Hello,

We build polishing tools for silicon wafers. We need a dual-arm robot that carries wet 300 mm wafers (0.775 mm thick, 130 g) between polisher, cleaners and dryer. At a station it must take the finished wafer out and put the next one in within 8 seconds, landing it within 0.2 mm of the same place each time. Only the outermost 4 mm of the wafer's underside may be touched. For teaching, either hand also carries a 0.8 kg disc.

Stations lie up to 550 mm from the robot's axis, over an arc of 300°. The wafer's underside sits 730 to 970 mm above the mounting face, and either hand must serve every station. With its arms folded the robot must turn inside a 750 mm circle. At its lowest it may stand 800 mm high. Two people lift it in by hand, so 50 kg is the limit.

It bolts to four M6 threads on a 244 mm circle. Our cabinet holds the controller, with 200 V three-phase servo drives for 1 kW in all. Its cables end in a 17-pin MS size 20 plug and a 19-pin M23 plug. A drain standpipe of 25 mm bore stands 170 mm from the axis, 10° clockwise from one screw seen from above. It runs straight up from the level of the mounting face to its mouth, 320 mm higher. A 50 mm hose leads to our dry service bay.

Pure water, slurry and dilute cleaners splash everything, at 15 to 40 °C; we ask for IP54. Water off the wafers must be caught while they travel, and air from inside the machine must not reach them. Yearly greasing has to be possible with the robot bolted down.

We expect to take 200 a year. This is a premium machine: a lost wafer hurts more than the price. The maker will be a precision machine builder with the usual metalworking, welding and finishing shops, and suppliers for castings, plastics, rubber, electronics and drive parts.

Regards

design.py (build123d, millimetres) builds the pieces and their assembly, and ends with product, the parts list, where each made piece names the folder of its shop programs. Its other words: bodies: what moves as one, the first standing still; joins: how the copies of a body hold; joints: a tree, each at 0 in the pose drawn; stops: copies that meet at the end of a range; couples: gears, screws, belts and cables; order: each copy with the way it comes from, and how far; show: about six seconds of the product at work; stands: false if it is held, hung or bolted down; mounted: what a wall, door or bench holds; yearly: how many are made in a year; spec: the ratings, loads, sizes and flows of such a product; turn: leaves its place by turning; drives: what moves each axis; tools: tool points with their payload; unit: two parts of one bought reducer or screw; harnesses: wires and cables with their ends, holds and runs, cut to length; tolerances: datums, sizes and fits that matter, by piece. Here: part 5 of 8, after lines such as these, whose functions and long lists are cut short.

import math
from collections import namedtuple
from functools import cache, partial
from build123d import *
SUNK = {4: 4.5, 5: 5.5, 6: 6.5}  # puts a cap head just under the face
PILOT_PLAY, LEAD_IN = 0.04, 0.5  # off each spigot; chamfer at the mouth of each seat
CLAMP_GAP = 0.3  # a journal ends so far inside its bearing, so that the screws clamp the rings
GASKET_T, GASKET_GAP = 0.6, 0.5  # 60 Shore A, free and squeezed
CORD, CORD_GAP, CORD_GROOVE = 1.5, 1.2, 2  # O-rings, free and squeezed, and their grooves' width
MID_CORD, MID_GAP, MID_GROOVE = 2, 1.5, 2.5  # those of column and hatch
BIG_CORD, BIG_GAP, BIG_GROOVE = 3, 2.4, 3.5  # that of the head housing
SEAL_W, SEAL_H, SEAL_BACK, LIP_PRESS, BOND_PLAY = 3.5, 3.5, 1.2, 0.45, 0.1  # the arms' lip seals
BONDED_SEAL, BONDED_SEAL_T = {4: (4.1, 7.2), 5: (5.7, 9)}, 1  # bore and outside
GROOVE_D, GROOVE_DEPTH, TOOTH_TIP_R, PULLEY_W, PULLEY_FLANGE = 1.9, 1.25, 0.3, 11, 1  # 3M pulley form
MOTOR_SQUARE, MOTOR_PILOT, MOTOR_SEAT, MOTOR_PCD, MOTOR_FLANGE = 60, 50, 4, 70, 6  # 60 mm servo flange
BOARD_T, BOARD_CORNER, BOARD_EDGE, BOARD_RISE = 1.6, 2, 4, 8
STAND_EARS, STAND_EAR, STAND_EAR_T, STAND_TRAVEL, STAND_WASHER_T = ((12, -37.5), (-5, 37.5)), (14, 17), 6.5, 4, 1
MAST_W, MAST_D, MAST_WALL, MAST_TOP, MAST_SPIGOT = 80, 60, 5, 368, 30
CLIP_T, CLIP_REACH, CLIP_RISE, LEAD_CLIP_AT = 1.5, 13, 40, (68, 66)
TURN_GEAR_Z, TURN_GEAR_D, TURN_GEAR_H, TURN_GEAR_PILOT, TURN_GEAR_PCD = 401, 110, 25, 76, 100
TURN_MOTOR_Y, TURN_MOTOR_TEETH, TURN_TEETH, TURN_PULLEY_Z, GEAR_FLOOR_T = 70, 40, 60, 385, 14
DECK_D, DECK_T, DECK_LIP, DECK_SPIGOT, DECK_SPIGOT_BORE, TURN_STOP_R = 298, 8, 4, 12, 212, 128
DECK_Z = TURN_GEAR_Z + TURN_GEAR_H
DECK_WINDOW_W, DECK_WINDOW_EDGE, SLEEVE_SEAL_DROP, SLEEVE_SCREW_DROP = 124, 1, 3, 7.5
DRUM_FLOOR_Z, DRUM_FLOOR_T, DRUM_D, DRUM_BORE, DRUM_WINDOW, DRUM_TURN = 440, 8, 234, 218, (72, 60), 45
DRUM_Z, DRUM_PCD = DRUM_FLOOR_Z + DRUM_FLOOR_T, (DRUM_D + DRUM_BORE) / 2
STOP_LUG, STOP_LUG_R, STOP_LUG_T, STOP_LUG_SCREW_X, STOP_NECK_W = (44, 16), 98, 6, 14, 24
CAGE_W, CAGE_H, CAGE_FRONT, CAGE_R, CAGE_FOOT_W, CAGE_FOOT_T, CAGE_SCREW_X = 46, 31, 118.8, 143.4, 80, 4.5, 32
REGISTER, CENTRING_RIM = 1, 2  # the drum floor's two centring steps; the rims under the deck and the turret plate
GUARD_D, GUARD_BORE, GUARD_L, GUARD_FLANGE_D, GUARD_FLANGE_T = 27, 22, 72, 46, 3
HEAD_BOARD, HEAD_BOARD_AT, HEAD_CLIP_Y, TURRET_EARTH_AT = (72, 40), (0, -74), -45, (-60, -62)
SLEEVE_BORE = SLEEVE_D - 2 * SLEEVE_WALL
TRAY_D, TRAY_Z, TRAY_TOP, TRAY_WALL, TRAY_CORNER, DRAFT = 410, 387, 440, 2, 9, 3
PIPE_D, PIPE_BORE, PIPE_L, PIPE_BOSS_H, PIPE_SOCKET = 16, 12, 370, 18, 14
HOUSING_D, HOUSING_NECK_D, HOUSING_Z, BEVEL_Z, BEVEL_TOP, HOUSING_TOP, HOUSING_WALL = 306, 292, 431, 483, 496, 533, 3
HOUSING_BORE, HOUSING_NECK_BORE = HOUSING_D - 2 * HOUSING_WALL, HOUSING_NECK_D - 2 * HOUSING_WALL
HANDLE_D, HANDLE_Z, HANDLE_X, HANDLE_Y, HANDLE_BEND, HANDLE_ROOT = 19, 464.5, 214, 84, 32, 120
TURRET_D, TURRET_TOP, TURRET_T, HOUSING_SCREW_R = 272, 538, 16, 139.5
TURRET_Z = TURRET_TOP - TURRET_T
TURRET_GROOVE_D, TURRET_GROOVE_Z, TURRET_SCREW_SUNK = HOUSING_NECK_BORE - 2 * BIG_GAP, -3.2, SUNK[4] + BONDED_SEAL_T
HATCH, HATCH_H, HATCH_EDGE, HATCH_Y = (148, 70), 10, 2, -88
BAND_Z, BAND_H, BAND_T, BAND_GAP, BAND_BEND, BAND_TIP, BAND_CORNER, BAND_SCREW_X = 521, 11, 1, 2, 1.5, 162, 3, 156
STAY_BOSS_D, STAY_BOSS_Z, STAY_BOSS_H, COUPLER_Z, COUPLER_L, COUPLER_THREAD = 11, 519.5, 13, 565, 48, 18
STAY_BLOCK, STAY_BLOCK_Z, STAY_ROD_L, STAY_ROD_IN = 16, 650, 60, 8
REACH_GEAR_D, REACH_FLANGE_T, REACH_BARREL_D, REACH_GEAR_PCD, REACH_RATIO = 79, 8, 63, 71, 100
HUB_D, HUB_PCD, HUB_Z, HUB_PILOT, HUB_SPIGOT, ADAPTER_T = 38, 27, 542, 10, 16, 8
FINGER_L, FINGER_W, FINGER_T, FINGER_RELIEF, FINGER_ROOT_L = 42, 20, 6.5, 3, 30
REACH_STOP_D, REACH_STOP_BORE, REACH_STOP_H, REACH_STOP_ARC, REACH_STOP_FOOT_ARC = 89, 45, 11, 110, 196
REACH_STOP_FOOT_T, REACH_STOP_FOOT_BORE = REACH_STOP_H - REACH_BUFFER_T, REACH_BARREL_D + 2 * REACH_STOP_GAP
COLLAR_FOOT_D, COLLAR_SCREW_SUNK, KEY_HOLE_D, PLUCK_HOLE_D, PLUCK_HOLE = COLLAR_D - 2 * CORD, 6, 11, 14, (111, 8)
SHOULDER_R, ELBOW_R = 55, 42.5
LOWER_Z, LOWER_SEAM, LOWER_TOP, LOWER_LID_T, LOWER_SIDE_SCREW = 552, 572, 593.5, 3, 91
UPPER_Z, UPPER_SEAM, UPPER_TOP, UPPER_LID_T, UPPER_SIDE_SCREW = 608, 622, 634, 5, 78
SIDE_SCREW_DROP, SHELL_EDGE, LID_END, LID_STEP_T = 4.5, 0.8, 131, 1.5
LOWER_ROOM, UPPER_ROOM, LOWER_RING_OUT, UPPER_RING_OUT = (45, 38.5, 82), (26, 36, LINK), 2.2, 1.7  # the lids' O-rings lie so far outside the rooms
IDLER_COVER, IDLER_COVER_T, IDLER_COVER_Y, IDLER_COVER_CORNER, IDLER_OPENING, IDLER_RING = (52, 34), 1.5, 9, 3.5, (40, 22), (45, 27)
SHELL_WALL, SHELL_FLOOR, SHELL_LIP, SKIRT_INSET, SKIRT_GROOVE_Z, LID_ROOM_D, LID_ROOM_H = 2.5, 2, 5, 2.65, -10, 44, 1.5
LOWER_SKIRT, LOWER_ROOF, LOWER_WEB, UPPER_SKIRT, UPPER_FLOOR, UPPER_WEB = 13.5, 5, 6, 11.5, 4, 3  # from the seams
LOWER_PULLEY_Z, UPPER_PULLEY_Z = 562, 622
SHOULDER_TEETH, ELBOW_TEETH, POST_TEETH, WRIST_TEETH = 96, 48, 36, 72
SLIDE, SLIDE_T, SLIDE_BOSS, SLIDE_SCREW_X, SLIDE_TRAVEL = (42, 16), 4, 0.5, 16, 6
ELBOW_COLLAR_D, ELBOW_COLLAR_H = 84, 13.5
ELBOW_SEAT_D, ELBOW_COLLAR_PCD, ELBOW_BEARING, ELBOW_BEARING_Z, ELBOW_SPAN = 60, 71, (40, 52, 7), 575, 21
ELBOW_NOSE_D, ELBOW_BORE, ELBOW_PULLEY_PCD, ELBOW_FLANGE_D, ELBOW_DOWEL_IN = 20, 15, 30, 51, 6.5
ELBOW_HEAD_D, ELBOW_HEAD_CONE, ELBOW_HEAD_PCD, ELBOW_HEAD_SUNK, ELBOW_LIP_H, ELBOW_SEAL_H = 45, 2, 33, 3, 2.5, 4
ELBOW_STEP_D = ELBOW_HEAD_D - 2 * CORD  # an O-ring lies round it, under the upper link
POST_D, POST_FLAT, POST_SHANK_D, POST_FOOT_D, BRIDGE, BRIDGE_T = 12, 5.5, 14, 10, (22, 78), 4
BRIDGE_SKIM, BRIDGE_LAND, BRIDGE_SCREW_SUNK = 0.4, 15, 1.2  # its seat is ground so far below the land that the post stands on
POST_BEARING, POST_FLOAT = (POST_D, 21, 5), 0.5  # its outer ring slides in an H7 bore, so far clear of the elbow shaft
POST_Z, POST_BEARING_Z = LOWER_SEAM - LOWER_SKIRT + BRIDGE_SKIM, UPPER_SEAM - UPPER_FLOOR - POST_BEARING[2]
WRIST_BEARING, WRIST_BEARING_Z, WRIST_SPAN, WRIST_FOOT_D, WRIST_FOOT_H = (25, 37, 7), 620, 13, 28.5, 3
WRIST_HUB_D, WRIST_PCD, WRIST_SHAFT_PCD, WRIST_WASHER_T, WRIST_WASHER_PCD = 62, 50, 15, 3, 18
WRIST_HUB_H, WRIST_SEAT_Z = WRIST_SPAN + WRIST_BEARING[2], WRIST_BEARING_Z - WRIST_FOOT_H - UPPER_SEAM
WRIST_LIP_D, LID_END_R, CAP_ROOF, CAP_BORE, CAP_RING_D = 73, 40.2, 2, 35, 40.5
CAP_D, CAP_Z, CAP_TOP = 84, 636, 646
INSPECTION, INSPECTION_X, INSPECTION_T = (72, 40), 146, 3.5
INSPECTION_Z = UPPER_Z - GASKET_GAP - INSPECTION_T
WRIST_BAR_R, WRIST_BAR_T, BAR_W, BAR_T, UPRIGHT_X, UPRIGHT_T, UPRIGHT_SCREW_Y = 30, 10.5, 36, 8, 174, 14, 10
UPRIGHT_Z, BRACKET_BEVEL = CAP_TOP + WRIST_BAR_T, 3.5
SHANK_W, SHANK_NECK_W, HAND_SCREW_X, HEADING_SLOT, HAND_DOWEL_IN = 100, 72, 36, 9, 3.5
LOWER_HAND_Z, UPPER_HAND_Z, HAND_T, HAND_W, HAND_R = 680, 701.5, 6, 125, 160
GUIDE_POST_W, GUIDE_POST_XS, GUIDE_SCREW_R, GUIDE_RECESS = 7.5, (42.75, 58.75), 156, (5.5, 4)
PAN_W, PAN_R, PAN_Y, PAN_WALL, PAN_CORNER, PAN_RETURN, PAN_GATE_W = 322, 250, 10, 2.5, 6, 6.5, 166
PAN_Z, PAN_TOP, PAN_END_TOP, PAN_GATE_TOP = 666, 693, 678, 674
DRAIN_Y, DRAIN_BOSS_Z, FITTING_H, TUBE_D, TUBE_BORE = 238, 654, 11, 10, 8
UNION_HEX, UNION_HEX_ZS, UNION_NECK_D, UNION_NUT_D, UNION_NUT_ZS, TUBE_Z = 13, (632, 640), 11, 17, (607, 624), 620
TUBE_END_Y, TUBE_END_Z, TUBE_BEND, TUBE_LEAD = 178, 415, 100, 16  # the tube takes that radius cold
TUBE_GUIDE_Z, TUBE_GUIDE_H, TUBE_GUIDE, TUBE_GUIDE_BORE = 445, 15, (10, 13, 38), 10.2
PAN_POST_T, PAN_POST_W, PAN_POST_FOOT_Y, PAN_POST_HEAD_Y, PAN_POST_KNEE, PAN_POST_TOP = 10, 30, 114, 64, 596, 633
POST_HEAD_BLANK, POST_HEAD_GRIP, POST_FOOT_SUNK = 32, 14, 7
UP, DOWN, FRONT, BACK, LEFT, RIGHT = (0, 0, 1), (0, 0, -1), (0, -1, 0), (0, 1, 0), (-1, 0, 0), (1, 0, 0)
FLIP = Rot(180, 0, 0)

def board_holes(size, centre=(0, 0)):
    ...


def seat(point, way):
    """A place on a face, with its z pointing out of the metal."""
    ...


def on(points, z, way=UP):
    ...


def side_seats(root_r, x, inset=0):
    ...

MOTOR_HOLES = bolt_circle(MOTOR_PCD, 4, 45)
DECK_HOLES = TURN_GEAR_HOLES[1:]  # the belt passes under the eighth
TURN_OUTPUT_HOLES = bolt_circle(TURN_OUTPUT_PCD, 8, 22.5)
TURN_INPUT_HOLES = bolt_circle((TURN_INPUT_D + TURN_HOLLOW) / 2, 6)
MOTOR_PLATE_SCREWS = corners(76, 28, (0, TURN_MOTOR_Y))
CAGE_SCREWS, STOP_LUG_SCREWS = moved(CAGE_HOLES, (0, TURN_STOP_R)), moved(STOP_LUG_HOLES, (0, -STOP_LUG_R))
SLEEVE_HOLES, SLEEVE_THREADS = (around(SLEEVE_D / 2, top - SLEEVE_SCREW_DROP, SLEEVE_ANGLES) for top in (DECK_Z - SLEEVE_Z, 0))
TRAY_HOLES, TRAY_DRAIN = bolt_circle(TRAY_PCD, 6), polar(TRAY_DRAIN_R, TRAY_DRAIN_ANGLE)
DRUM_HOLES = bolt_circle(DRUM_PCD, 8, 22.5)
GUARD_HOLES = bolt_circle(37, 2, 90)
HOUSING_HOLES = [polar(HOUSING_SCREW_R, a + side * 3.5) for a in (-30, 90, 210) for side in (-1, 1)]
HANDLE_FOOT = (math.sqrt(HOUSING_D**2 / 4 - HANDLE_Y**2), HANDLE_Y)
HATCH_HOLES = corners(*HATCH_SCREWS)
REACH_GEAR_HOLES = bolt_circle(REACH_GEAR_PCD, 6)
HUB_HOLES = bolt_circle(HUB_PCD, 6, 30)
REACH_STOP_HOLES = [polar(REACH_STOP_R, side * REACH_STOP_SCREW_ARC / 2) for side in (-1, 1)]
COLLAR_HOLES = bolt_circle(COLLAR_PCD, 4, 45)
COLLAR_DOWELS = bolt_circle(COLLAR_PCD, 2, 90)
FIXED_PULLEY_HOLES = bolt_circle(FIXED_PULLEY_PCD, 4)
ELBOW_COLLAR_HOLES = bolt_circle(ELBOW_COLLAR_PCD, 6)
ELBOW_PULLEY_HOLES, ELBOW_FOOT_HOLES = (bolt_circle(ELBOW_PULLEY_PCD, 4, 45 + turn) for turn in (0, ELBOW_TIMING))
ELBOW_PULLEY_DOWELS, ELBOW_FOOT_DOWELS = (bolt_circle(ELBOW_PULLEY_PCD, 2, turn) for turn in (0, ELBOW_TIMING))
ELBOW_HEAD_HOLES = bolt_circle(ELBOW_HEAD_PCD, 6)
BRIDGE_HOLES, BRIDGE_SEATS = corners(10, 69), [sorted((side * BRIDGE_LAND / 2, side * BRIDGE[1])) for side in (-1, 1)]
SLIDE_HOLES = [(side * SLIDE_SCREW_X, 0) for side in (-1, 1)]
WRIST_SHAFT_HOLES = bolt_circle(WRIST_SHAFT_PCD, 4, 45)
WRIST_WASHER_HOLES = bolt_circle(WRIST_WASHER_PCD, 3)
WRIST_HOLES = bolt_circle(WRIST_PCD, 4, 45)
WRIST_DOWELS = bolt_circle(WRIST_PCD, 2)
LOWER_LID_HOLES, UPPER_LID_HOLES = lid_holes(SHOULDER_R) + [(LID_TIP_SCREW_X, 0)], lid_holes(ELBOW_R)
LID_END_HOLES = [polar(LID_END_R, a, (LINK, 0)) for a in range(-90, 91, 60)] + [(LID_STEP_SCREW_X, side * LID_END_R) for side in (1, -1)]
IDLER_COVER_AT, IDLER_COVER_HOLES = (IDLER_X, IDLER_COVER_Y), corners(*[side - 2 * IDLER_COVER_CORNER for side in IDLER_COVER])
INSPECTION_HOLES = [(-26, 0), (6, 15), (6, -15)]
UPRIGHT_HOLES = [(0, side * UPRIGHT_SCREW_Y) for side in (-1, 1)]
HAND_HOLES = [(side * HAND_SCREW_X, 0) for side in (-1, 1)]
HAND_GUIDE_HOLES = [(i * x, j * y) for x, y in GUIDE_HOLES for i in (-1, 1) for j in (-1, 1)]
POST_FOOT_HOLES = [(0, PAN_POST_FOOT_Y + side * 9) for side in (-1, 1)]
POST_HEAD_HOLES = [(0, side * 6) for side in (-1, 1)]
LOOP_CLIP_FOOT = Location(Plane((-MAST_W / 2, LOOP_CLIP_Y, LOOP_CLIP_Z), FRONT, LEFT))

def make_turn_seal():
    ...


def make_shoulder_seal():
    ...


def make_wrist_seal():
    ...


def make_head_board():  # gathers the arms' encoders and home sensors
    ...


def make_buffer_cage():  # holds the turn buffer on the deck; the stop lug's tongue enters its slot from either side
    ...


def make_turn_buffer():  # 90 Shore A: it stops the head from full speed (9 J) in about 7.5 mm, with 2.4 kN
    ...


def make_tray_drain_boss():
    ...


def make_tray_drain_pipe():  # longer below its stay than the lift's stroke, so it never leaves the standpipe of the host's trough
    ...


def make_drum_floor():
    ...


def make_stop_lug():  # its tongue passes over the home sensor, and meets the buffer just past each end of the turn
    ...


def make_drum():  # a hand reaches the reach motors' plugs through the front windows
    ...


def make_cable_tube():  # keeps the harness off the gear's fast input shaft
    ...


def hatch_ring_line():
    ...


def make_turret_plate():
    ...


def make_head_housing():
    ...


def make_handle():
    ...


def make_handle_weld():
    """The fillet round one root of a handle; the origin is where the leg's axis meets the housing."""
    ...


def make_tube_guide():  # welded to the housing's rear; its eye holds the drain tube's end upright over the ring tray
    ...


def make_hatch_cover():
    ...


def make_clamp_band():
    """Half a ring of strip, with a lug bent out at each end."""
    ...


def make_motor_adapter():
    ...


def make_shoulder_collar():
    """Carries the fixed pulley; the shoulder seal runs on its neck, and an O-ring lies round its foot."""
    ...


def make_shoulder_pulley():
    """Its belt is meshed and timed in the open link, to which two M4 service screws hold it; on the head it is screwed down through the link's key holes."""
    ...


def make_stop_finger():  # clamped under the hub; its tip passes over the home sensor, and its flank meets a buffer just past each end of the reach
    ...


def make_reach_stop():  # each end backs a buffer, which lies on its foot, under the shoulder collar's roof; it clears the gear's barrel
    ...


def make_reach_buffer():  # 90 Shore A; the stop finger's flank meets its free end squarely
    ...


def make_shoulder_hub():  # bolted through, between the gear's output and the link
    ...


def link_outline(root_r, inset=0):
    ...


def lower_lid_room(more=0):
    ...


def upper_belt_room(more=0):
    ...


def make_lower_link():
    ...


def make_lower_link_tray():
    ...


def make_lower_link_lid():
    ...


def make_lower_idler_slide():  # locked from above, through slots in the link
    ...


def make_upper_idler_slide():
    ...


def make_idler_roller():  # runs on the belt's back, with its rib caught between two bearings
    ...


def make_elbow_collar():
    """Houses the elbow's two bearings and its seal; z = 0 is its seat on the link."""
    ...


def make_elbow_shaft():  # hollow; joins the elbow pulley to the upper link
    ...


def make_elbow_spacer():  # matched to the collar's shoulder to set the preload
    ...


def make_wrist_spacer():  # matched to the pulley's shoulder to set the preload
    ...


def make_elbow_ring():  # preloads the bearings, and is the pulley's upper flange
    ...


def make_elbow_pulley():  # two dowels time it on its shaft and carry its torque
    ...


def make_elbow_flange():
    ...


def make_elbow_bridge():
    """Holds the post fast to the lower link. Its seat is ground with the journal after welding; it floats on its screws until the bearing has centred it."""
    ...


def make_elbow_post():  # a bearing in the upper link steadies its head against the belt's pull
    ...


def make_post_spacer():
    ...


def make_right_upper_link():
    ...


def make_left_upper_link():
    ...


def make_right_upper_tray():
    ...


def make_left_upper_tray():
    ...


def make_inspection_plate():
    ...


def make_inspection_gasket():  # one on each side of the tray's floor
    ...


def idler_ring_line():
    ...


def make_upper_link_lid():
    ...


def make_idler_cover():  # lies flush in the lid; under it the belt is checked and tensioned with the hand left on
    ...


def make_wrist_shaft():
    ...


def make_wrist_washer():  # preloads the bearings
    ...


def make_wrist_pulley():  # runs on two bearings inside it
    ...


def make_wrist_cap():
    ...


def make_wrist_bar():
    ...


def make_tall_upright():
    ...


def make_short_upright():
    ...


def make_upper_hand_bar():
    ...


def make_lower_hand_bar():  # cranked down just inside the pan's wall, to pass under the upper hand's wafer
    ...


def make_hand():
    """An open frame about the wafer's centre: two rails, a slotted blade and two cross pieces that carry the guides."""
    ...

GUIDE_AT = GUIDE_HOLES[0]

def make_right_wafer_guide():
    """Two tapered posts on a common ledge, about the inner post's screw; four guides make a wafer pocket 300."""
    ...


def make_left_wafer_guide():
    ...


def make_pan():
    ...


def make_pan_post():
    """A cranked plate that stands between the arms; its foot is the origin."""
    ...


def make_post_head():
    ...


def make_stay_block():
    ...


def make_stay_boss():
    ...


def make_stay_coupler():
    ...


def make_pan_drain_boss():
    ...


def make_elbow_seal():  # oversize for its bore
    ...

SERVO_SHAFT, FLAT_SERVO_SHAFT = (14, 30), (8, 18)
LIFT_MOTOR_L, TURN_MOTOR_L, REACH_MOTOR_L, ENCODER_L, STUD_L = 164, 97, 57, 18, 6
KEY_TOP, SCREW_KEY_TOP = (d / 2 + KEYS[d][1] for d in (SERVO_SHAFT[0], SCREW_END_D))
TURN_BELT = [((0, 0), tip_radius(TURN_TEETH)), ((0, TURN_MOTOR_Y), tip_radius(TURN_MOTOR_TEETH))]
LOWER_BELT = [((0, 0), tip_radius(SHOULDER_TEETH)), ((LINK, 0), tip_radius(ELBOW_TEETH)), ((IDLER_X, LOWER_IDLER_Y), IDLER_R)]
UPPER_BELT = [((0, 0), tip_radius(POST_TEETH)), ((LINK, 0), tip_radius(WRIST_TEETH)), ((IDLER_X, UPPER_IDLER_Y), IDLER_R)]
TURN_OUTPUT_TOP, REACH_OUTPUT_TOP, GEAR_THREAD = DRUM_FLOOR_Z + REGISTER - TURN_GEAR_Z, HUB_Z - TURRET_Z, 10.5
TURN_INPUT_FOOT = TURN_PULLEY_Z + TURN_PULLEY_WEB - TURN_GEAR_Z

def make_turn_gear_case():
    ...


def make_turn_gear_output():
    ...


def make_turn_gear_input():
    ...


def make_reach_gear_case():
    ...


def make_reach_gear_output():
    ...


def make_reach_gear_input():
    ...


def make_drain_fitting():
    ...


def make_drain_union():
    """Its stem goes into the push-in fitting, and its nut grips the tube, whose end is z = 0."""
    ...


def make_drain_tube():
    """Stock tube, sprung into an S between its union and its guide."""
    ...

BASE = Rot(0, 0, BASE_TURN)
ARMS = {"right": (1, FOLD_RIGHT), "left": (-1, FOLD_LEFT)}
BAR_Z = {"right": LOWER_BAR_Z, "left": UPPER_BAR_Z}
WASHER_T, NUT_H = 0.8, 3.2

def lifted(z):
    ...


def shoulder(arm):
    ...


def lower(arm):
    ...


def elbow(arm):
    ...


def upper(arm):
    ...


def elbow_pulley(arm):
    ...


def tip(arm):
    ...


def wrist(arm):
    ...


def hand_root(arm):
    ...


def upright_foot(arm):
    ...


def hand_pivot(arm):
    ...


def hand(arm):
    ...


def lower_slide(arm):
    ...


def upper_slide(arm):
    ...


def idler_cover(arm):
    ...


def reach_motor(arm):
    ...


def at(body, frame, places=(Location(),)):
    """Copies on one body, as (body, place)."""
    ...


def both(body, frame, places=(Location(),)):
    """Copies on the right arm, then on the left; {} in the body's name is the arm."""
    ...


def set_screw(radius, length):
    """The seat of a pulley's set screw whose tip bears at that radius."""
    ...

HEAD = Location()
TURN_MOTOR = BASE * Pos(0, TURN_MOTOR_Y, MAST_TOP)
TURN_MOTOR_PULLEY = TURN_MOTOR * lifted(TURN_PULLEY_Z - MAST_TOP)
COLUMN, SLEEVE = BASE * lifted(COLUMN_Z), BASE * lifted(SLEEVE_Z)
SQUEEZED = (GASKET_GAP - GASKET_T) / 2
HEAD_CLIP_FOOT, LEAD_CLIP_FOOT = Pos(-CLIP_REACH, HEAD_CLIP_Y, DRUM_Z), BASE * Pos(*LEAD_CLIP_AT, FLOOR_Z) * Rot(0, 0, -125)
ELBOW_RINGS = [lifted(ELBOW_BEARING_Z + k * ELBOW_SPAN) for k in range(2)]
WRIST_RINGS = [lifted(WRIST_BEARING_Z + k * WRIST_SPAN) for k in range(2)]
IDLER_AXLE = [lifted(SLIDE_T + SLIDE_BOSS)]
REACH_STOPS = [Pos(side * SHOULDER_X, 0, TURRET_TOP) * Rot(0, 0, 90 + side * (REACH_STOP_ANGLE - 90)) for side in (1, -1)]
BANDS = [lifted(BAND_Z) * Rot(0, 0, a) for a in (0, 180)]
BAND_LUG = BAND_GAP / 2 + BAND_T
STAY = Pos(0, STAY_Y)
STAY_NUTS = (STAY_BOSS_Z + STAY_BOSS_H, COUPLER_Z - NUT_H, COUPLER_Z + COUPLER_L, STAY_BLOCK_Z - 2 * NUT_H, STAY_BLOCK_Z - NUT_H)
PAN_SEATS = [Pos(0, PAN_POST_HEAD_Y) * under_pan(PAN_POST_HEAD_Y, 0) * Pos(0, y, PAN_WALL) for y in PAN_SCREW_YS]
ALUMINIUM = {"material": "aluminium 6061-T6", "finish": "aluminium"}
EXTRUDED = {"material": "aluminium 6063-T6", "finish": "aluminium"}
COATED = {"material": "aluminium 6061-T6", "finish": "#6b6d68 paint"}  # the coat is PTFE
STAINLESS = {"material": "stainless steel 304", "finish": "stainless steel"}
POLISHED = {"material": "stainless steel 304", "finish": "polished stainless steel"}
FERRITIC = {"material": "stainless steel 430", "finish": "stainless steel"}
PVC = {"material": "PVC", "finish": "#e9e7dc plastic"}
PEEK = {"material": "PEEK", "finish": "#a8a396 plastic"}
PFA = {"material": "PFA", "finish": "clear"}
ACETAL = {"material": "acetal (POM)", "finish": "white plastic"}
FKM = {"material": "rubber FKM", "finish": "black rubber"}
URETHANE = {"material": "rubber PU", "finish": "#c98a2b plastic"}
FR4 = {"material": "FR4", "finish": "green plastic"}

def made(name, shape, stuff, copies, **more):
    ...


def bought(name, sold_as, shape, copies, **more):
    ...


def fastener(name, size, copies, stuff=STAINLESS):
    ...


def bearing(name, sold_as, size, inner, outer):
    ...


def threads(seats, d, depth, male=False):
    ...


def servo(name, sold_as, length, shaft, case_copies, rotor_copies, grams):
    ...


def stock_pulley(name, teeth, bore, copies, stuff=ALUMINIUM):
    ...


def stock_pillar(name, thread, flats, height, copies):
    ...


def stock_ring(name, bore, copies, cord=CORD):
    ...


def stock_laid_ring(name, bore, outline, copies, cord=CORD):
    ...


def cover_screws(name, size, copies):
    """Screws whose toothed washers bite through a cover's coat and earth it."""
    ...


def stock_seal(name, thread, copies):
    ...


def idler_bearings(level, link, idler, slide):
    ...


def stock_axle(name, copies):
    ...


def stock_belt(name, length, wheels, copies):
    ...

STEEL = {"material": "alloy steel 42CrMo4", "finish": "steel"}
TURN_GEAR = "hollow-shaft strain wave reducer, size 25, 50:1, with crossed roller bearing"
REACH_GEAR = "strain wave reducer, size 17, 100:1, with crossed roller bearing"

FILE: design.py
made("Tray drain boss", make_tray_drain_boss, PVC, at("carriage", BASE * Pos(*TRAY_DRAIN, TRAY_Z)))
made("Tray drain pipe", make_tray_drain_pipe, PVC, at("carriage", BASE * Pos(*TRAY_DRAIN, TRAY_Z - PIPE_BOSS_H + PIPE_SOCKET)))
made("Turn seal", make_turn_seal, FKM, at("carriage", BASE * lifted(DECK_Z + DECK_T + DECK_LIP)))
made("Buffer cage", make_buffer_cage, ALUMINIUM, at("carriage", BASE * Pos(0, TURN_STOP_R, DECK_Z + DECK_T)))
made("Turn buffer", make_turn_buffer, URETHANE, at("carriage", BASE * Pos(0, TURN_STOP_R, DECK_Z + DECK_T)))
bought("Turn gear case", TURN_GEAR, make_turn_gear_case, at("carriage", BASE * lifted(TURN_GEAR_Z)), **STEEL, grams=950)
bought("Turn gear output", TURN_GEAR, make_turn_gear_output, at("head", lifted(TURN_GEAR_Z)), **STEEL, grams=940,
       threads=threads(on(TURN_OUTPUT_HOLES, TURN_OUTPUT_TOP), 5, GEAR_THREAD))
bought("Turn gear input", TURN_GEAR, make_turn_gear_input, at("turn input", BASE * lifted(TURN_GEAR_Z)), **STEEL, grams=180,
       threads=threads(on(TURN_INPUT_HOLES, TURN_INPUT_FOOT, DOWN), 2.5, 7))
servo("Turn motor", "AC servo motor 200 V 200 W, 60 flange, encoder", TURN_MOTOR_L, SERVO_SHAFT, at("carriage", TURN_MOTOR), at("turn rotor", TURN_MOTOR), 930)
stock_pulley("Turn motor pulley", TURN_MOTOR_TEETH, SERVO_SHAFT[0], at("turn rotor", TURN_MOTOR_PULLEY))
stock_belt("Turn belt", 291, TURN_BELT, at("carriage", BASE * lifted(TURN_PULLEY_Z + PULLEY_W / 2)))
stock_ring("Sleeve seal", SLEEVE_BORE - 2 * MID_CORD, at("carriage", BASE * lifted(DECK_Z - SLEEVE_SEAL_DROP)), MID_CORD)
fastener("Cage screw", "ISO10642 M6x12", at("carriage", BASE, on(CAGE_SCREWS, DECK_Z + DECK_T + CAGE_FOOT_T)))
fastener("Motor plate washer", "ISO7089 M5", at("carriage", BASE, on(MOTOR_PLATE_SCREWS, MAST_TOP, DOWN)))
fastener("Motor plate screw", "ISO4762 M5x20", at("carriage", BASE, on(MOTOR_PLATE_SCREWS, MAST_TOP - STAND_WASHER_T, DOWN)))
fastener("Turn motor screw", "ISO4762 M5x14", at("carriage", TURN_MOTOR, on(MOTOR_HOLES, -MOTOR_FLANGE, DOWN)))
fastener("Turn motor set screw", "ISO4026 M4x6", at("turn rotor", TURN_MOTOR_PULLEY, set_screw(KEY_TOP, 6)))
fastener("Turn pulley screw", "ISO4762 M2.5x8", at("turn input", BASE, on(TURN_INPUT_HOLES, TURN_PULLEY_Z, DOWN)))
fastener("Deck screw", "ISO4762 M4x40", at("carriage", BASE, on(DECK_HOLES, DECK_Z + DECK_T - SUNK[4])))
cover_screws("Sleeve", "ISO7380 M3x8", at("carriage", SLEEVE, SLEEVE_HOLES))
fastener("Ring tray washer", "ISO7089 M4", at("carriage", BASE, on(TRAY_HOLES, DECK_Z - TRAY_WALL, DOWN)))
fastener("Ring tray screw", "ISO7380 M4x10", at("carriage", BASE, on(TRAY_HOLES, DECK_Z - TRAY_WALL - WASHER_T, DOWN)))

# Head and reach drives
made("Drum floor", make_drum_floor, ALUMINIUM, at("head", lifted(DRUM_FLOOR_Z)))
made("Stop lug", make_stop_lug, FERRITIC, at("head", Pos(0, -STOP_LUG_R, DRUM_Z)))
made("Drum", make_drum, ALUMINIUM, at("head", lifted(DRUM_Z - REGISTER) * Rot(0, 0, DRUM_TURN)))
made("Cable tube", make_cable_tube, ACETAL, at("head", lifted(DRUM_Z)))
made("Head board", make_head_board, FR4, at("head", Pos(*HEAD_BOARD_AT, DRUM_Z + BOARD_RISE)))
made("Turret plate", make_turret_plate, ALUMINIUM, at("head", lifted(TURRET_Z)))
made("Head housing", make_head_housing, ALUMINIUM, at("head", lifted(HOUSING_Z)))
made("Handle", make_handle, EXTRUDED, at("head", HEAD, [Rot(0, 0, a) * Pos(HANDLE_ROOT, 0, HANDLE_Z) for a in (0, 180)]))
made("Tube guide", make_tube_guide, ALUMINIUM, at("head", Pos(0, TUBE_END_Y, TUBE_GUIDE_Z) * Rot(0, 0, 90)))
made("Hatch cover", make_hatch_cover, ALUMINIUM, at("head", Pos(0, HATCH_Y, TURRET_TOP)))
made("Clamp band", make_clamp_band, POLISHED, at("head", HEAD, BANDS))
made("Motor adapter", make_motor_adapter, ALUMINIUM, both("head", shoulder, [lifted(TURRET_Z - REACH_FLANGE_T - ADAPTER_T)]))
made("Shoulder collar", make_shoulder_collar, POLISHED, both("head", shoulder, [lifted(TURRET_TOP)]))

made("Shoulder pulley", make_shoulder_pulley, ALUMINIUM, both("head", shoulder, [lifted(LOWER_PULLEY_Z)]))
made("Shoulder hub", make_shoulder_hub, ALUMINIUM, both("{} lower link", lower, [lifted(HUB_Z + FINGER_T)]))
made("Stop finger", make_stop_finger, FERRITIC, both("{} lower link", lower, [lifted(HUB_Z)]))
made("Reach stop", make_reach_stop, ALUMINIUM, at("head", HEAD, REACH_STOPS))
made("Reach buffer", make_reach_buffer, URETHANE,
     at("head", HEAD, [stop * place for stop in REACH_STOPS for place in (lifted(REACH_STOP_FOOT_T), lifted(REACH_STOP_H) * FLIP)]))
bought("Reach gear case", REACH_GEAR, make_reach_gear_case, both("head", shoulder, [lifted(TURRET_Z)]), **STEEL, grams=490)
bought("Reach gear output", REACH_GEAR, make_reach_gear_output, both("{} lower link", lower, [lifted(TURRET_Z)]), **STEEL, grams=130,
       threads=threads(on(HUB_HOLES, REACH_OUTPUT_TOP), 5, GEAR_THREAD))
bought("Reach gear input", REACH_GEAR, make_reach_gear_input, both("{} rotor", reach_motor, [lifted(REACH_FLANGE_T + ADAPTER_T)]), **STEEL, grams=60)
servo("Reach motor", "flat AC servo motor 200 V 100 W, 60 flange, encoder", REACH_MOTOR_L, FLAT_SERVO_SHAFT, both("head", reach_motor),
      both("{} rotor", reach_motor), 580)
bought("Handle weld", "TIG filler rod ER5356, as laid in a 2.5 mm fillet", make_handle_weld,
       at("head", lifted(HANDLE_Z), [Rot(0, 0, a) * Rot(flip, 0, 0) * Pos(*HANDLE_FOOT) for a in (0, 180) for flip in (0, 180)]),
       material="aluminium 5083", finish="aluminium")
stock_ring("Housing seal", HOUSING_NECK_BORE - 2 * BIG_CORD, at("head", lifted(TURRET_Z + TURRET_GROOVE_Z)), BIG_CORD)
stock_laid_ring("Hatch seal", 75, hatch_ring_line, at("head", lifted(TURRET_TOP - MID_GAP / 2)), MID_CORD)
stock_ring("Shoulder collar seal", COLLAR_FOOT_D, both("head", shoulder, [lifted(TURRET_TOP + CORD_GAP / 2)]))
stock_seal("Turret washer", 4, at("head", HEAD, on(DRUM_HOLES, TURRET_TOP - TURRET_SCREW_SUNK)))
stock_pillar("Head board pillar", 3, 5.5, BOARD_RISE, at("head", HEAD, on(board_holes(HEAD_BOARD, HEAD_BOARD_AT), DRUM_Z)))
stock_pillar("Clip pillar", 4, 8, CLIP_RISE, at("head", HEAD_CLIP_FOOT) + at("frame", LEAD_CLIP_FOOT) + at("carriage", BASE * LOOP_CLIP_FOOT))
fastener("Head board screw", "ISO7380 M3x6", at("head", HEAD, on(board_holes(HEAD_BOARD, HEAD_BOARD_AT), DRUM_Z + BOARD_RISE + BOARD_T)))
fastener("Stop lug screw", "ISO10642 M6x14", at("head", HEAD, on(STOP_LUG_SCREWS, DRUM_Z + STOP_LUG_T)))
fastener("Turn output screw", "ISO10642 M5x16", at("head", HEAD, on(TURN_OUTPUT_HOLES, DRUM_Z)))
fastener("Drum floor screw", "ISO10642 M3x16", at("head", HEAD, on(DRUM_HOLES, DRUM_FLOOR_Z, DOWN)))
fastener("Cable tube screw", "ISO7380 M3x8", at("head", HEAD, on(GUARD_HOLES, DRUM_Z + GUARD_FLANGE_T)))
fastener("Turret screw", "ISO4762 M4x20", at("head", HEAD, on(DRUM_HOLES, TURRET_TOP - SUNK[4])))
cover_screws("Housing", "ISO4762 M3x8", at("head", HEAD, on(HOUSING_HOLES, HOUSING_TOP)))
fastener("Hatch screw", "ISO10642 M4x16", at("head", Pos(0, HATCH_Y), on(HATCH_HOLES, TURRET_TOP + HATCH_H)))
fastener("Band screw", "ISO4762 M4x10", at("head", HEAD, [band * seat((BAND_SCREW_X, -BAND_LUG, BAND_H / 2), FRONT) for band in BANDS]))
fastener("Band nut", "ISO4032 M4", at("head", HEAD, [band * seat((BAND_SCREW_X, BAND_LUG, BAND_H / 2), BACK) for band in BANDS]))
fastener("Reach gear screw", "ISO4762 M4x20", both("head", shoulder, on(REACH_GEAR_HOLES, TURRET_Z - REACH_FLANGE_T - ADAPTER_T + SUNK[4], DOWN)))
fastener("Reach motor screw", "ISO4762 M5x12", both("head", reach_motor, on(MOTOR_HOLES, -MOTOR_FLANGE, DOWN)))
fastener("Reach stop screw", "ISO4762 M6x16",
         at("head", HEAD, [stop * place for stop in REACH_STOPS for place in on(REACH_STOP_HOLES, REACH_STOP_H - SUNK[6])]))
fastener("Shoulder collar screw", "ISO4762 M4x16", both("head", shoulder, on(COLLAR_HOLES, TURRET_Z + COLLAR_SCREW_SUNK, DOWN)))
fastener("Collar dowel", "ISO2338 3x10", both("head", shoulder, on(COLLAR_DOWELS, TURRET_TOP - 5.5)))
fastener("Shoulder pulley screw", "ISO4762 M4x12", both("head", shoulder, on(FIXED_PULLEY_HOLES, LOWER_PULLEY_Z + PULLEY_W - SUNK[4])))
fastener("Hub screw", "ISO4762 M5x50", both("{} lower link", lower, on(HUB_HOLES, LOWER_SEAM + LOWER_ROOF + LOWER_WEB)))

# Lower links
made("Lower link", make_lower_link, ALUMINIUM, both("{} lower link", lower, [lifted(LOWER_SEAM)]))
made("Lower link tray", make_lower_link_tray, ALUMINIUM, both("{} lower link", lower, [lifted(LOWER_SEAM)]))
made("Lower link lid", make_lower_link_lid, ALUMINIUM, both("{} lower link", lower, [lifted(LOWER_TOP)]))
made("Lower idler slide", make_lower_idler_slide, STAINLESS, both("{} lower link", lower_slide))
made("Idler roller", make_idler_roller, STAINLESS,
     [copy for arm in ARMS for level, slide in (("lower", lower_slide), ("upper", upper_slide)) for copy in at(f"{arm} {level} idler", slide(arm), IDLER_AXLE)])
made("Elbow collar", make_elbow_collar, POLISHED, both("{} lower link", elbow, [lifted(LOWER_TOP)]))
made("Elbow bridge", make_elbow_bridge, STAINLESS, both("{} lower link", elbow, [lifted(POST_Z - BRIDGE_T)]))
made("Elbow post", make_elbow_post, STAINLESS, both("{} lower link", upper, [lifted(POST_Z)]))
made("Post spacer", make_post_spacer, STAINLESS, both("{} lower link", upper, [lifted(POST_BEARING_Z + POST_BEARING[2])]))
made("Shoulder seal", make_shoulder_seal, FKM, both("{} lower link", lower, [lifted(LOWER_Z + SEAL_H) * FLIP]))
bought("Elbow seal", "radial shaft seal 45 x 52 x 4, FKM", make_elbow_seal,
       both("{} lower link", elbow, [lifted(LOWER_TOP + ELBOW_COLLAR_H + ELBOW_LIP_H - LEAD_IN - ELBOW_SEAL_H)]), **FKM)
stock_ring("Elbow collar seal", ELBOW_SEAT_D, both("{} lower link", elbow, [lifted(LOWER_TOP - CORD_GAP / 2)]))
stock_laid_ring("Tray seal", 200, partial(link_outline, SHOULDER_R, SHELL_WALL + CORD_GAP / 2),
                both("{} lower link", lower, [lifted(LOWER_SEAM + SKIRT_GROOVE_Z)]))
stock_laid_ring("Lower lid seal", 138, partial(lower_lid_room, LOWER_RING_OUT), both("{} lower link", lower, [lifted(LOWER_TOP - CORD_GAP / 2)]))
bearing("Post bearing", "BEARING 6801", POST_BEARING, both("{} lower link", upper, [lifted(POST_BEARING_Z)]),
        both("{} upper link", upper, [lifted(POST_BEARING_Z)]))
bearing("Elbow bearing", "sealed ball bearing 6808, 40 x 52 x 7", ELBOW_BEARING, both("{} upper link", upper, ELBOW_RINGS),
        both("{} lower link", elbow, ELBOW_RINGS))
idler_bearings("Lower", "{} lower link", "{} lower idler", lower_slide)
stock_pulley("Post pulley", POST_TEETH, POST_D, both("{} lower link", upper, [lifted(UPPER_PULLEY_Z)]))
stock_belt("Lower belt", 579, LOWER_BELT, both("{} lower link", lower, [lifted(LOWER_PULLEY_Z + PULLEY_W / 2)]))
fastener("Post set screw", "ISO4026 M4x8", both("{} lower link", upper, [lifted(UPPER_PULLEY_Z) * place for place in set_screw(POST_FLAT, 8)]))
stock_axle("Lower idler screw", both("{} lower link", lower_slide, IDLER_AXLE))
fastener("Lower slide screw", "ISO4762 M3x10", both("{} lower link", lower_slide, on(SLIDE_HOLES, -LOWER_WEB, DOWN)))
fastener("Lower tray screw", "ISO10642 M3x6", both("{} lower link", lower, [lifted(LOWER_SEAM) * place for place in side_seats(SHOULDER_R, LOWER_SIDE_SCREW)]))
fastener("Lower lid screw", "ISO10642 M3x10", both("{} lower link", lower, on(LOWER_LID_HOLES, LOWER_TOP + LOWER_LID_T)))
fastener("Elbow collar screw", "ISO4762 M4x16", both("{} lower link", elbow, on(ELBOW_COLLAR_HOLES, LOWER_TOP + ELBOW_COLLAR_H - COLLAR_SCREW_SUNK)))
fastener("Bridge screw", "ISO7380 M3x8", both("{} lower link", elbow, on(BRIDGE_HOLES, POST_Z - BRIDGE_T + BRIDGE_SCREW_SUNK, DOWN)))

# Upper links
made("Elbow shaft", make_elbow_shaft, STAINLESS, both("{} upper link", upper, [lifted(ELBOW_BEARING_Z)]))
made("Elbow spacer", make_elbow_spacer, STAINLESS, both("{} upper link", upper, [lifted(ELBOW_BEARING_Z + ELBOW_BEARING[2])]))
made("Elbow ring", make_elbow_ring, STAINLESS, both("{} upper link", elbow_pulley, [lifted(PULLEY_W)]))
made("Elbow pulley", make_elbow_pulley, ALUMINIUM, both("{} upper link", elbow_pulley))
made("Elbow flange", make_elbow_flange, STAINLESS, both("{} upper link", elbow_pulley, [lifted(-PULLEY_FLANGE)]))
made("Right upper link", make_right_upper_link, ALUMINIUM, at("right upper link", upper("right") * lifted(UPPER_SEAM)))
made("Left upper link", make_left_upper_link, ALUMINIUM, at("left upper link", upper("left") * lifted(UPPER_SEAM)))
made("Right upper tray", make_right_upper_tray, ALUMINIUM, at("right upper link", upper("right") * lifted(UPPER_SEAM)))
made("Left upper tray", make_left_upper_tray, ALUMINIUM, at("left upper link", upper("left") * lifted(UPPER_SEAM)))
made("Inspection plate", make_inspection_plate, ALUMINIUM, at("left upper link", upper("left") * Pos(INSPECTION_X, 0, INSPECTION_Z)))
made("Inspection gasket", make_inspection_gasket, FKM,
     at("left upper link", upper("left") * Pos(INSPECTION_X, 0, UPPER_Z + SQUEEZED), [lifted(SHELL_FLOOR), lifted(-GASKET_GAP)]))
made("Upper link lid", make_upper_link_lid, ALUMINIUM, both("{} upper link", upper, [lifted(UPPER_TOP)]))
made("Idler cover", make_idler_cover, STAINLESS, both("{} upper link", idler_cover))
made("Upper idler slide", make_upper_idler_slide, STAINLESS, both("{} upper link", upper_slide))
made("Wrist shaft", make_wrist_shaft, STAINLESS, both("{} upper link", tip, [lifted(WRIST_BEARING_Z)]))
made("Wrist spacer", make_wrist_spacer, STAINLESS, both("{} upper link", tip, [lifted(WRIST_BEARING_Z + WRIST_BEARING[2])]))
made("Wrist washer", make_wrist_washer, STAINLESS, both("{} upper link", tip, [lifted(WRIST_BEARING_Z + WRIST_HUB_H)]))
made("Wrist seal", make_wrist_seal, FKM, both("{} upper link", tip, [lifted(UPPER_TOP + UPPER_LID_T - SEAL_H)]))
bearing("Wrist bearing", "BEARING 6805", WRIST_BEARING, both("{} upper link", tip, WRIST_RINGS), both("{} bracket", wrist, WRIST_RINGS))
idler_bearings("Upper", "{} upper link", "{} upper idler", upper_slide)
stock_ring("Elbow head seal", ELBOW_STEP_D, both("{} upper link", upper, [lifted(UPPER_SEAM - UPPER_SKIRT - CORD_GAP / 2)]))
stock_laid_ring("Upper lid seal", 175, partial(upper_belt_room, UPPER_RING_OUT), both("{} upper link", upper, [lifted(UPPER_TOP - CORD_GAP / 2)]))
stock_laid_ring("Idler cover seal", 37, idler_ring_line, both("{} upper link", upper, [lifted(UPPER_TOP + UPPER_LID_T - IDLER_COVER_T - CORD_GAP / 2)]))
stock_belt("Upper belt", 522, UPPER_BELT, both("{} upper link", upper, [lifted(UPPER_PULLEY_Z + PULLEY_W / 2)]))
fastener("Elbow pulley screw", "ISO7380 M3x20", both("{} upper link", elbow_pulley, on(ELBOW_PULLEY_HOLES, -PULLEY_FLANGE, DOWN)))
fastener("Elbow dowel", "ISO2338 4x16", both("{} upper link", upper, on(ELBOW_FOOT_DOWELS, ELBOW_BEARING_Z + CLAMP_GAP + ELBOW_DOWEL_IN, DOWN)))
fastener("Elbow head screw", "ISO4762 M4x12", both("{} upper link", upper, on(ELBOW_HEAD_HOLES, UPPER_SEAM - UPPER_FLOOR - ELBOW_HEAD_SUNK)))
stock_axle("Upper idler screw", both("{} upper link", upper_slide, IDLER_AXLE))
fastener("Upper slide screw", "ISO4762 M3x8", both("{} upper link", upper_slide, on(SLIDE_HOLES, SLIDE_T)))
fastener("Upper tray screw", "ISO10642 M3x6", both("{} upper link", upper, [lifted(UPPER_SEAM) * place for place in side_seats(ELBOW_R, UPPER_SIDE_SCREW)]))
fastener("Upper lid screw", "ISO10642 M3x12", both("{} upper link", upper, on(UPPER_LID_HOLES, UPPER_TOP + UPPER_LID_T)))
fastener("Lid end screw", "ISO10642 M2x6", both("{} upper link", upper, on(LID_END_HOLES, UPPER_TOP + LID_STEP_T)))
fastener("Idler cover screw", "ISO10642 M2x5", both("{} upper link", idler_cover, on(IDLER_COVER_HOLES, IDLER_COVER_T)))
fastener("Inspection screw", "ISO10642 M3x10", at("left upper link", upper("left") * Pos(INSPECTION_X, 0), on(INSPECTION_HOLES, INSPECTION_Z, DOWN)))
fastener("Wrist shaft screw", "ISO10642 M4x12", both("{} upper link", tip, on(WRIST_SHAFT_HOLES, UPPER_SEAM - UPPER_SKIRT, DOWN)))
fastener("Wrist washer screw", "ISO10642 M3x8", both("{} upper link", tip, on(WRIST_WASHER_HOLES, WRIST_BEARING_Z + WRIST_HUB_H + WRIST_WASHER_T)))

# Wrists, brackets and hands
made("Wrist pulley", make_wrist_pulley, ALUMINIUM, both("{} bracket", wrist, [lifted(WRIST_BEARING_Z)]))
made("Wrist cap", make_wrist_cap, POLISHED, both("{} bracket", wrist, [lifted(CAP_Z)]))
made("Wrist bar", make_wrist_bar, ALUMINIUM, both("{} bracket", wrist, [lifted(CAP_TOP)]))
made("Short upright", make_short_upright, ALUMINIUM, at("right bracket", upright_foot("right") * lifted(UPRIGHT_Z)))
made("Tall upright", make_tall_upright, ALUMINIUM, at("left bracket", upright_foot("left") * lifted(UPRIGHT_Z)))
made("Lower hand bar", make_lower_hand_bar, STAINLESS, at("right bracket", hand_root("right") * lifted(LOWER_HAND_Z + HAND_T)))
made("Upper hand bar", make_upper_hand_bar, STAINLESS, at("left bracket", hand_root("left") * lifted(UPPER_HAND_Z + HAND_T)))
made("Hand", make_hand, COATED, both("{} hand", hand))
made("Right wafer guide", make_right_wafer_guide, PEEK, both("{} hand", hand, [Rot(0, 0, a) * Pos(*GUIDE_AT, HAND_T) for a in (0, 180)]))
made("Left wafer guide", make_left_wafer_guide, PEEK, both("{} hand", hand, [Rot(0, 0, a) * Pos(-GUIDE_AT[0], GUIDE_AT[1], HAND_T) for a in (0, 180)]))
stock_ring("Wrist cap seal", CAP_RING_D - CORD, both("{} bracket", wrist, [lifted(WRIST_BEARING_Z + WRIST_HUB_H + CORD_GAP / 2)]))
fastener("Wrist screw", "ISO4762 M4x20", both("{} bracket", wrist, on(WRIST_HOLES, UPRIGHT_Z - SUNK[4])))
fastener("Wrist dowel", "ISO2338 4x16", both("{} bracket", wrist, on(WRIST_DOWELS, CAP_TOP - 11)))
fastener("Upright dowel", "ISO2338 3x10", both("{} bracket", upright_foot, [lifted(UPRIGHT_Z - 5.5)]))
fastener("Upright foot screw", "ISO4762 M5x20", both("{} bracket", upright_foot, on(UPRIGHT_HOLES, CAP_TOP, DOWN)))
fastener("Upright head screw", "ISO10642 M5x16", both("{} bracket", lambda arm: upright_foot(arm) * lifted(BAR_Z[arm]), on(UPRIGHT_HOLES, BAR_T)))
fastener("Hand dowel", "ISO2338 4x8", both("{} hand", hand_pivot, [lifted(HAND_T - HAND_DOWEL_IN)]))
fastener("Hand washer", "ISO7089 M4", both("{} bracket", hand_pivot, on(HAND_HOLES, 0, DOWN)))
fastener("Hand screw", "ISO7380 M4x14", both("{} bracket", hand_pivot, on(HAND_HOLES, -WASHER_T, DOWN)))
fastener("Guide screw", "ISO4762 M2x6", both("{} hand", hand, on(HAND_GUIDE_HOLES, GUIDE_RECESS[1], DOWN)))

# Pan
made("Pan", make_pan, PVC, at("head", Pos(0, PAN_Y, PAN_Z)))
made("Pan post", make_pan_post, STAINLESS, at("head", Pos(0, PAN_POST_FOOT_Y, TURRET_TOP)))
made("Post head", make_post_head, STAINLESS, at("head", Pos(0, PAN_POST_HEAD_Y, PAN_POST_TOP)))
made("Stay block", make_stay_block, PVC, at("head", STAY * lifted(STAY_BLOCK_Z)))
made("Stay boss", make_stay_boss, POLISHED, at("head", STAY * lifted(STAY_BOSS_Z)))
made("Stay coupler", make_stay_coupler, STAINLESS, at("head", STAY * lifted(COUPLER_Z)))
made("Pan drain boss", make_pan_drain_boss, PVC, at("head", Pos(0, DRAIN_Y, DRAIN_BOSS_Z)))
bought("Drain fitting", "push-in tube fitting, M10 x 1 for 10 mm tube", make_drain_fitting, at("head", Pos(0, DRAIN_Y, DRAIN_BOSS_Z)),
       material="PP", finish="#33302a plastic", grams=4, threads=threads([lifted(5)], 10, 5, True))
bought("Drain union", "PFA tube union, 10 mm stem and nut for 10 mm tube", make_drain_union, at("head", Pos(0, DRAIN_Y, TUBE_Z)), **PFA)
bought("Drain tube", "PFA tube 10 x 8", make_drain_tube, at("head", Pos(0, DRAIN_Y, TUBE_Z)), **PFA)
fastener("Post dowel", "ISO2338 3x10", at("head", Pos(0, PAN_POST_FOOT_Y, TURRET_TOP - 5.5)))
stock_seal("Post foot washer", 5, at("head", HEAD, on(POST_FOOT_HOLES, TURRET_Z + POST_FOOT_SUNK, DOWN)))
fastener("Post foot screw", "ISO4762 M5x20", at("head", HEAD, on(POST_FOOT_HOLES, TURRET_Z + POST_FOOT_SUNK - BONDED_SEAL_T, DOWN)))
fastener("Post head screw", "ISO4762 M4x20", at("head", Pos(0, PAN_POST_HEAD_Y), on(POST_HEAD_HOLES, PAN_POST_TOP + POST_HEAD_GRIP)))
fastener("Pan washer", "NYLON M4", at("head", HEAD, PAN_SEATS), {"material": "PA6", "finish": "white plastic"})
fastener("Pan screw", "ISO7380 M4x10", at("head", HEAD, [place * lifted(WASHER_T) for place in PAN_SEATS]))

fastener("Stay rod", f"ROD M4x{STAY_ROD_L}", at("head", STAY, [lifted(STAY_BOSS_Z + 1 + STAY_ROD_L), lifted(STAY_BLOCK_Z + STAY_ROD_IN)]))
fastener("Stay nut", "ISO4032 M4", at("head", STAY, [lifted(z) for z in STAY_NUTS]))
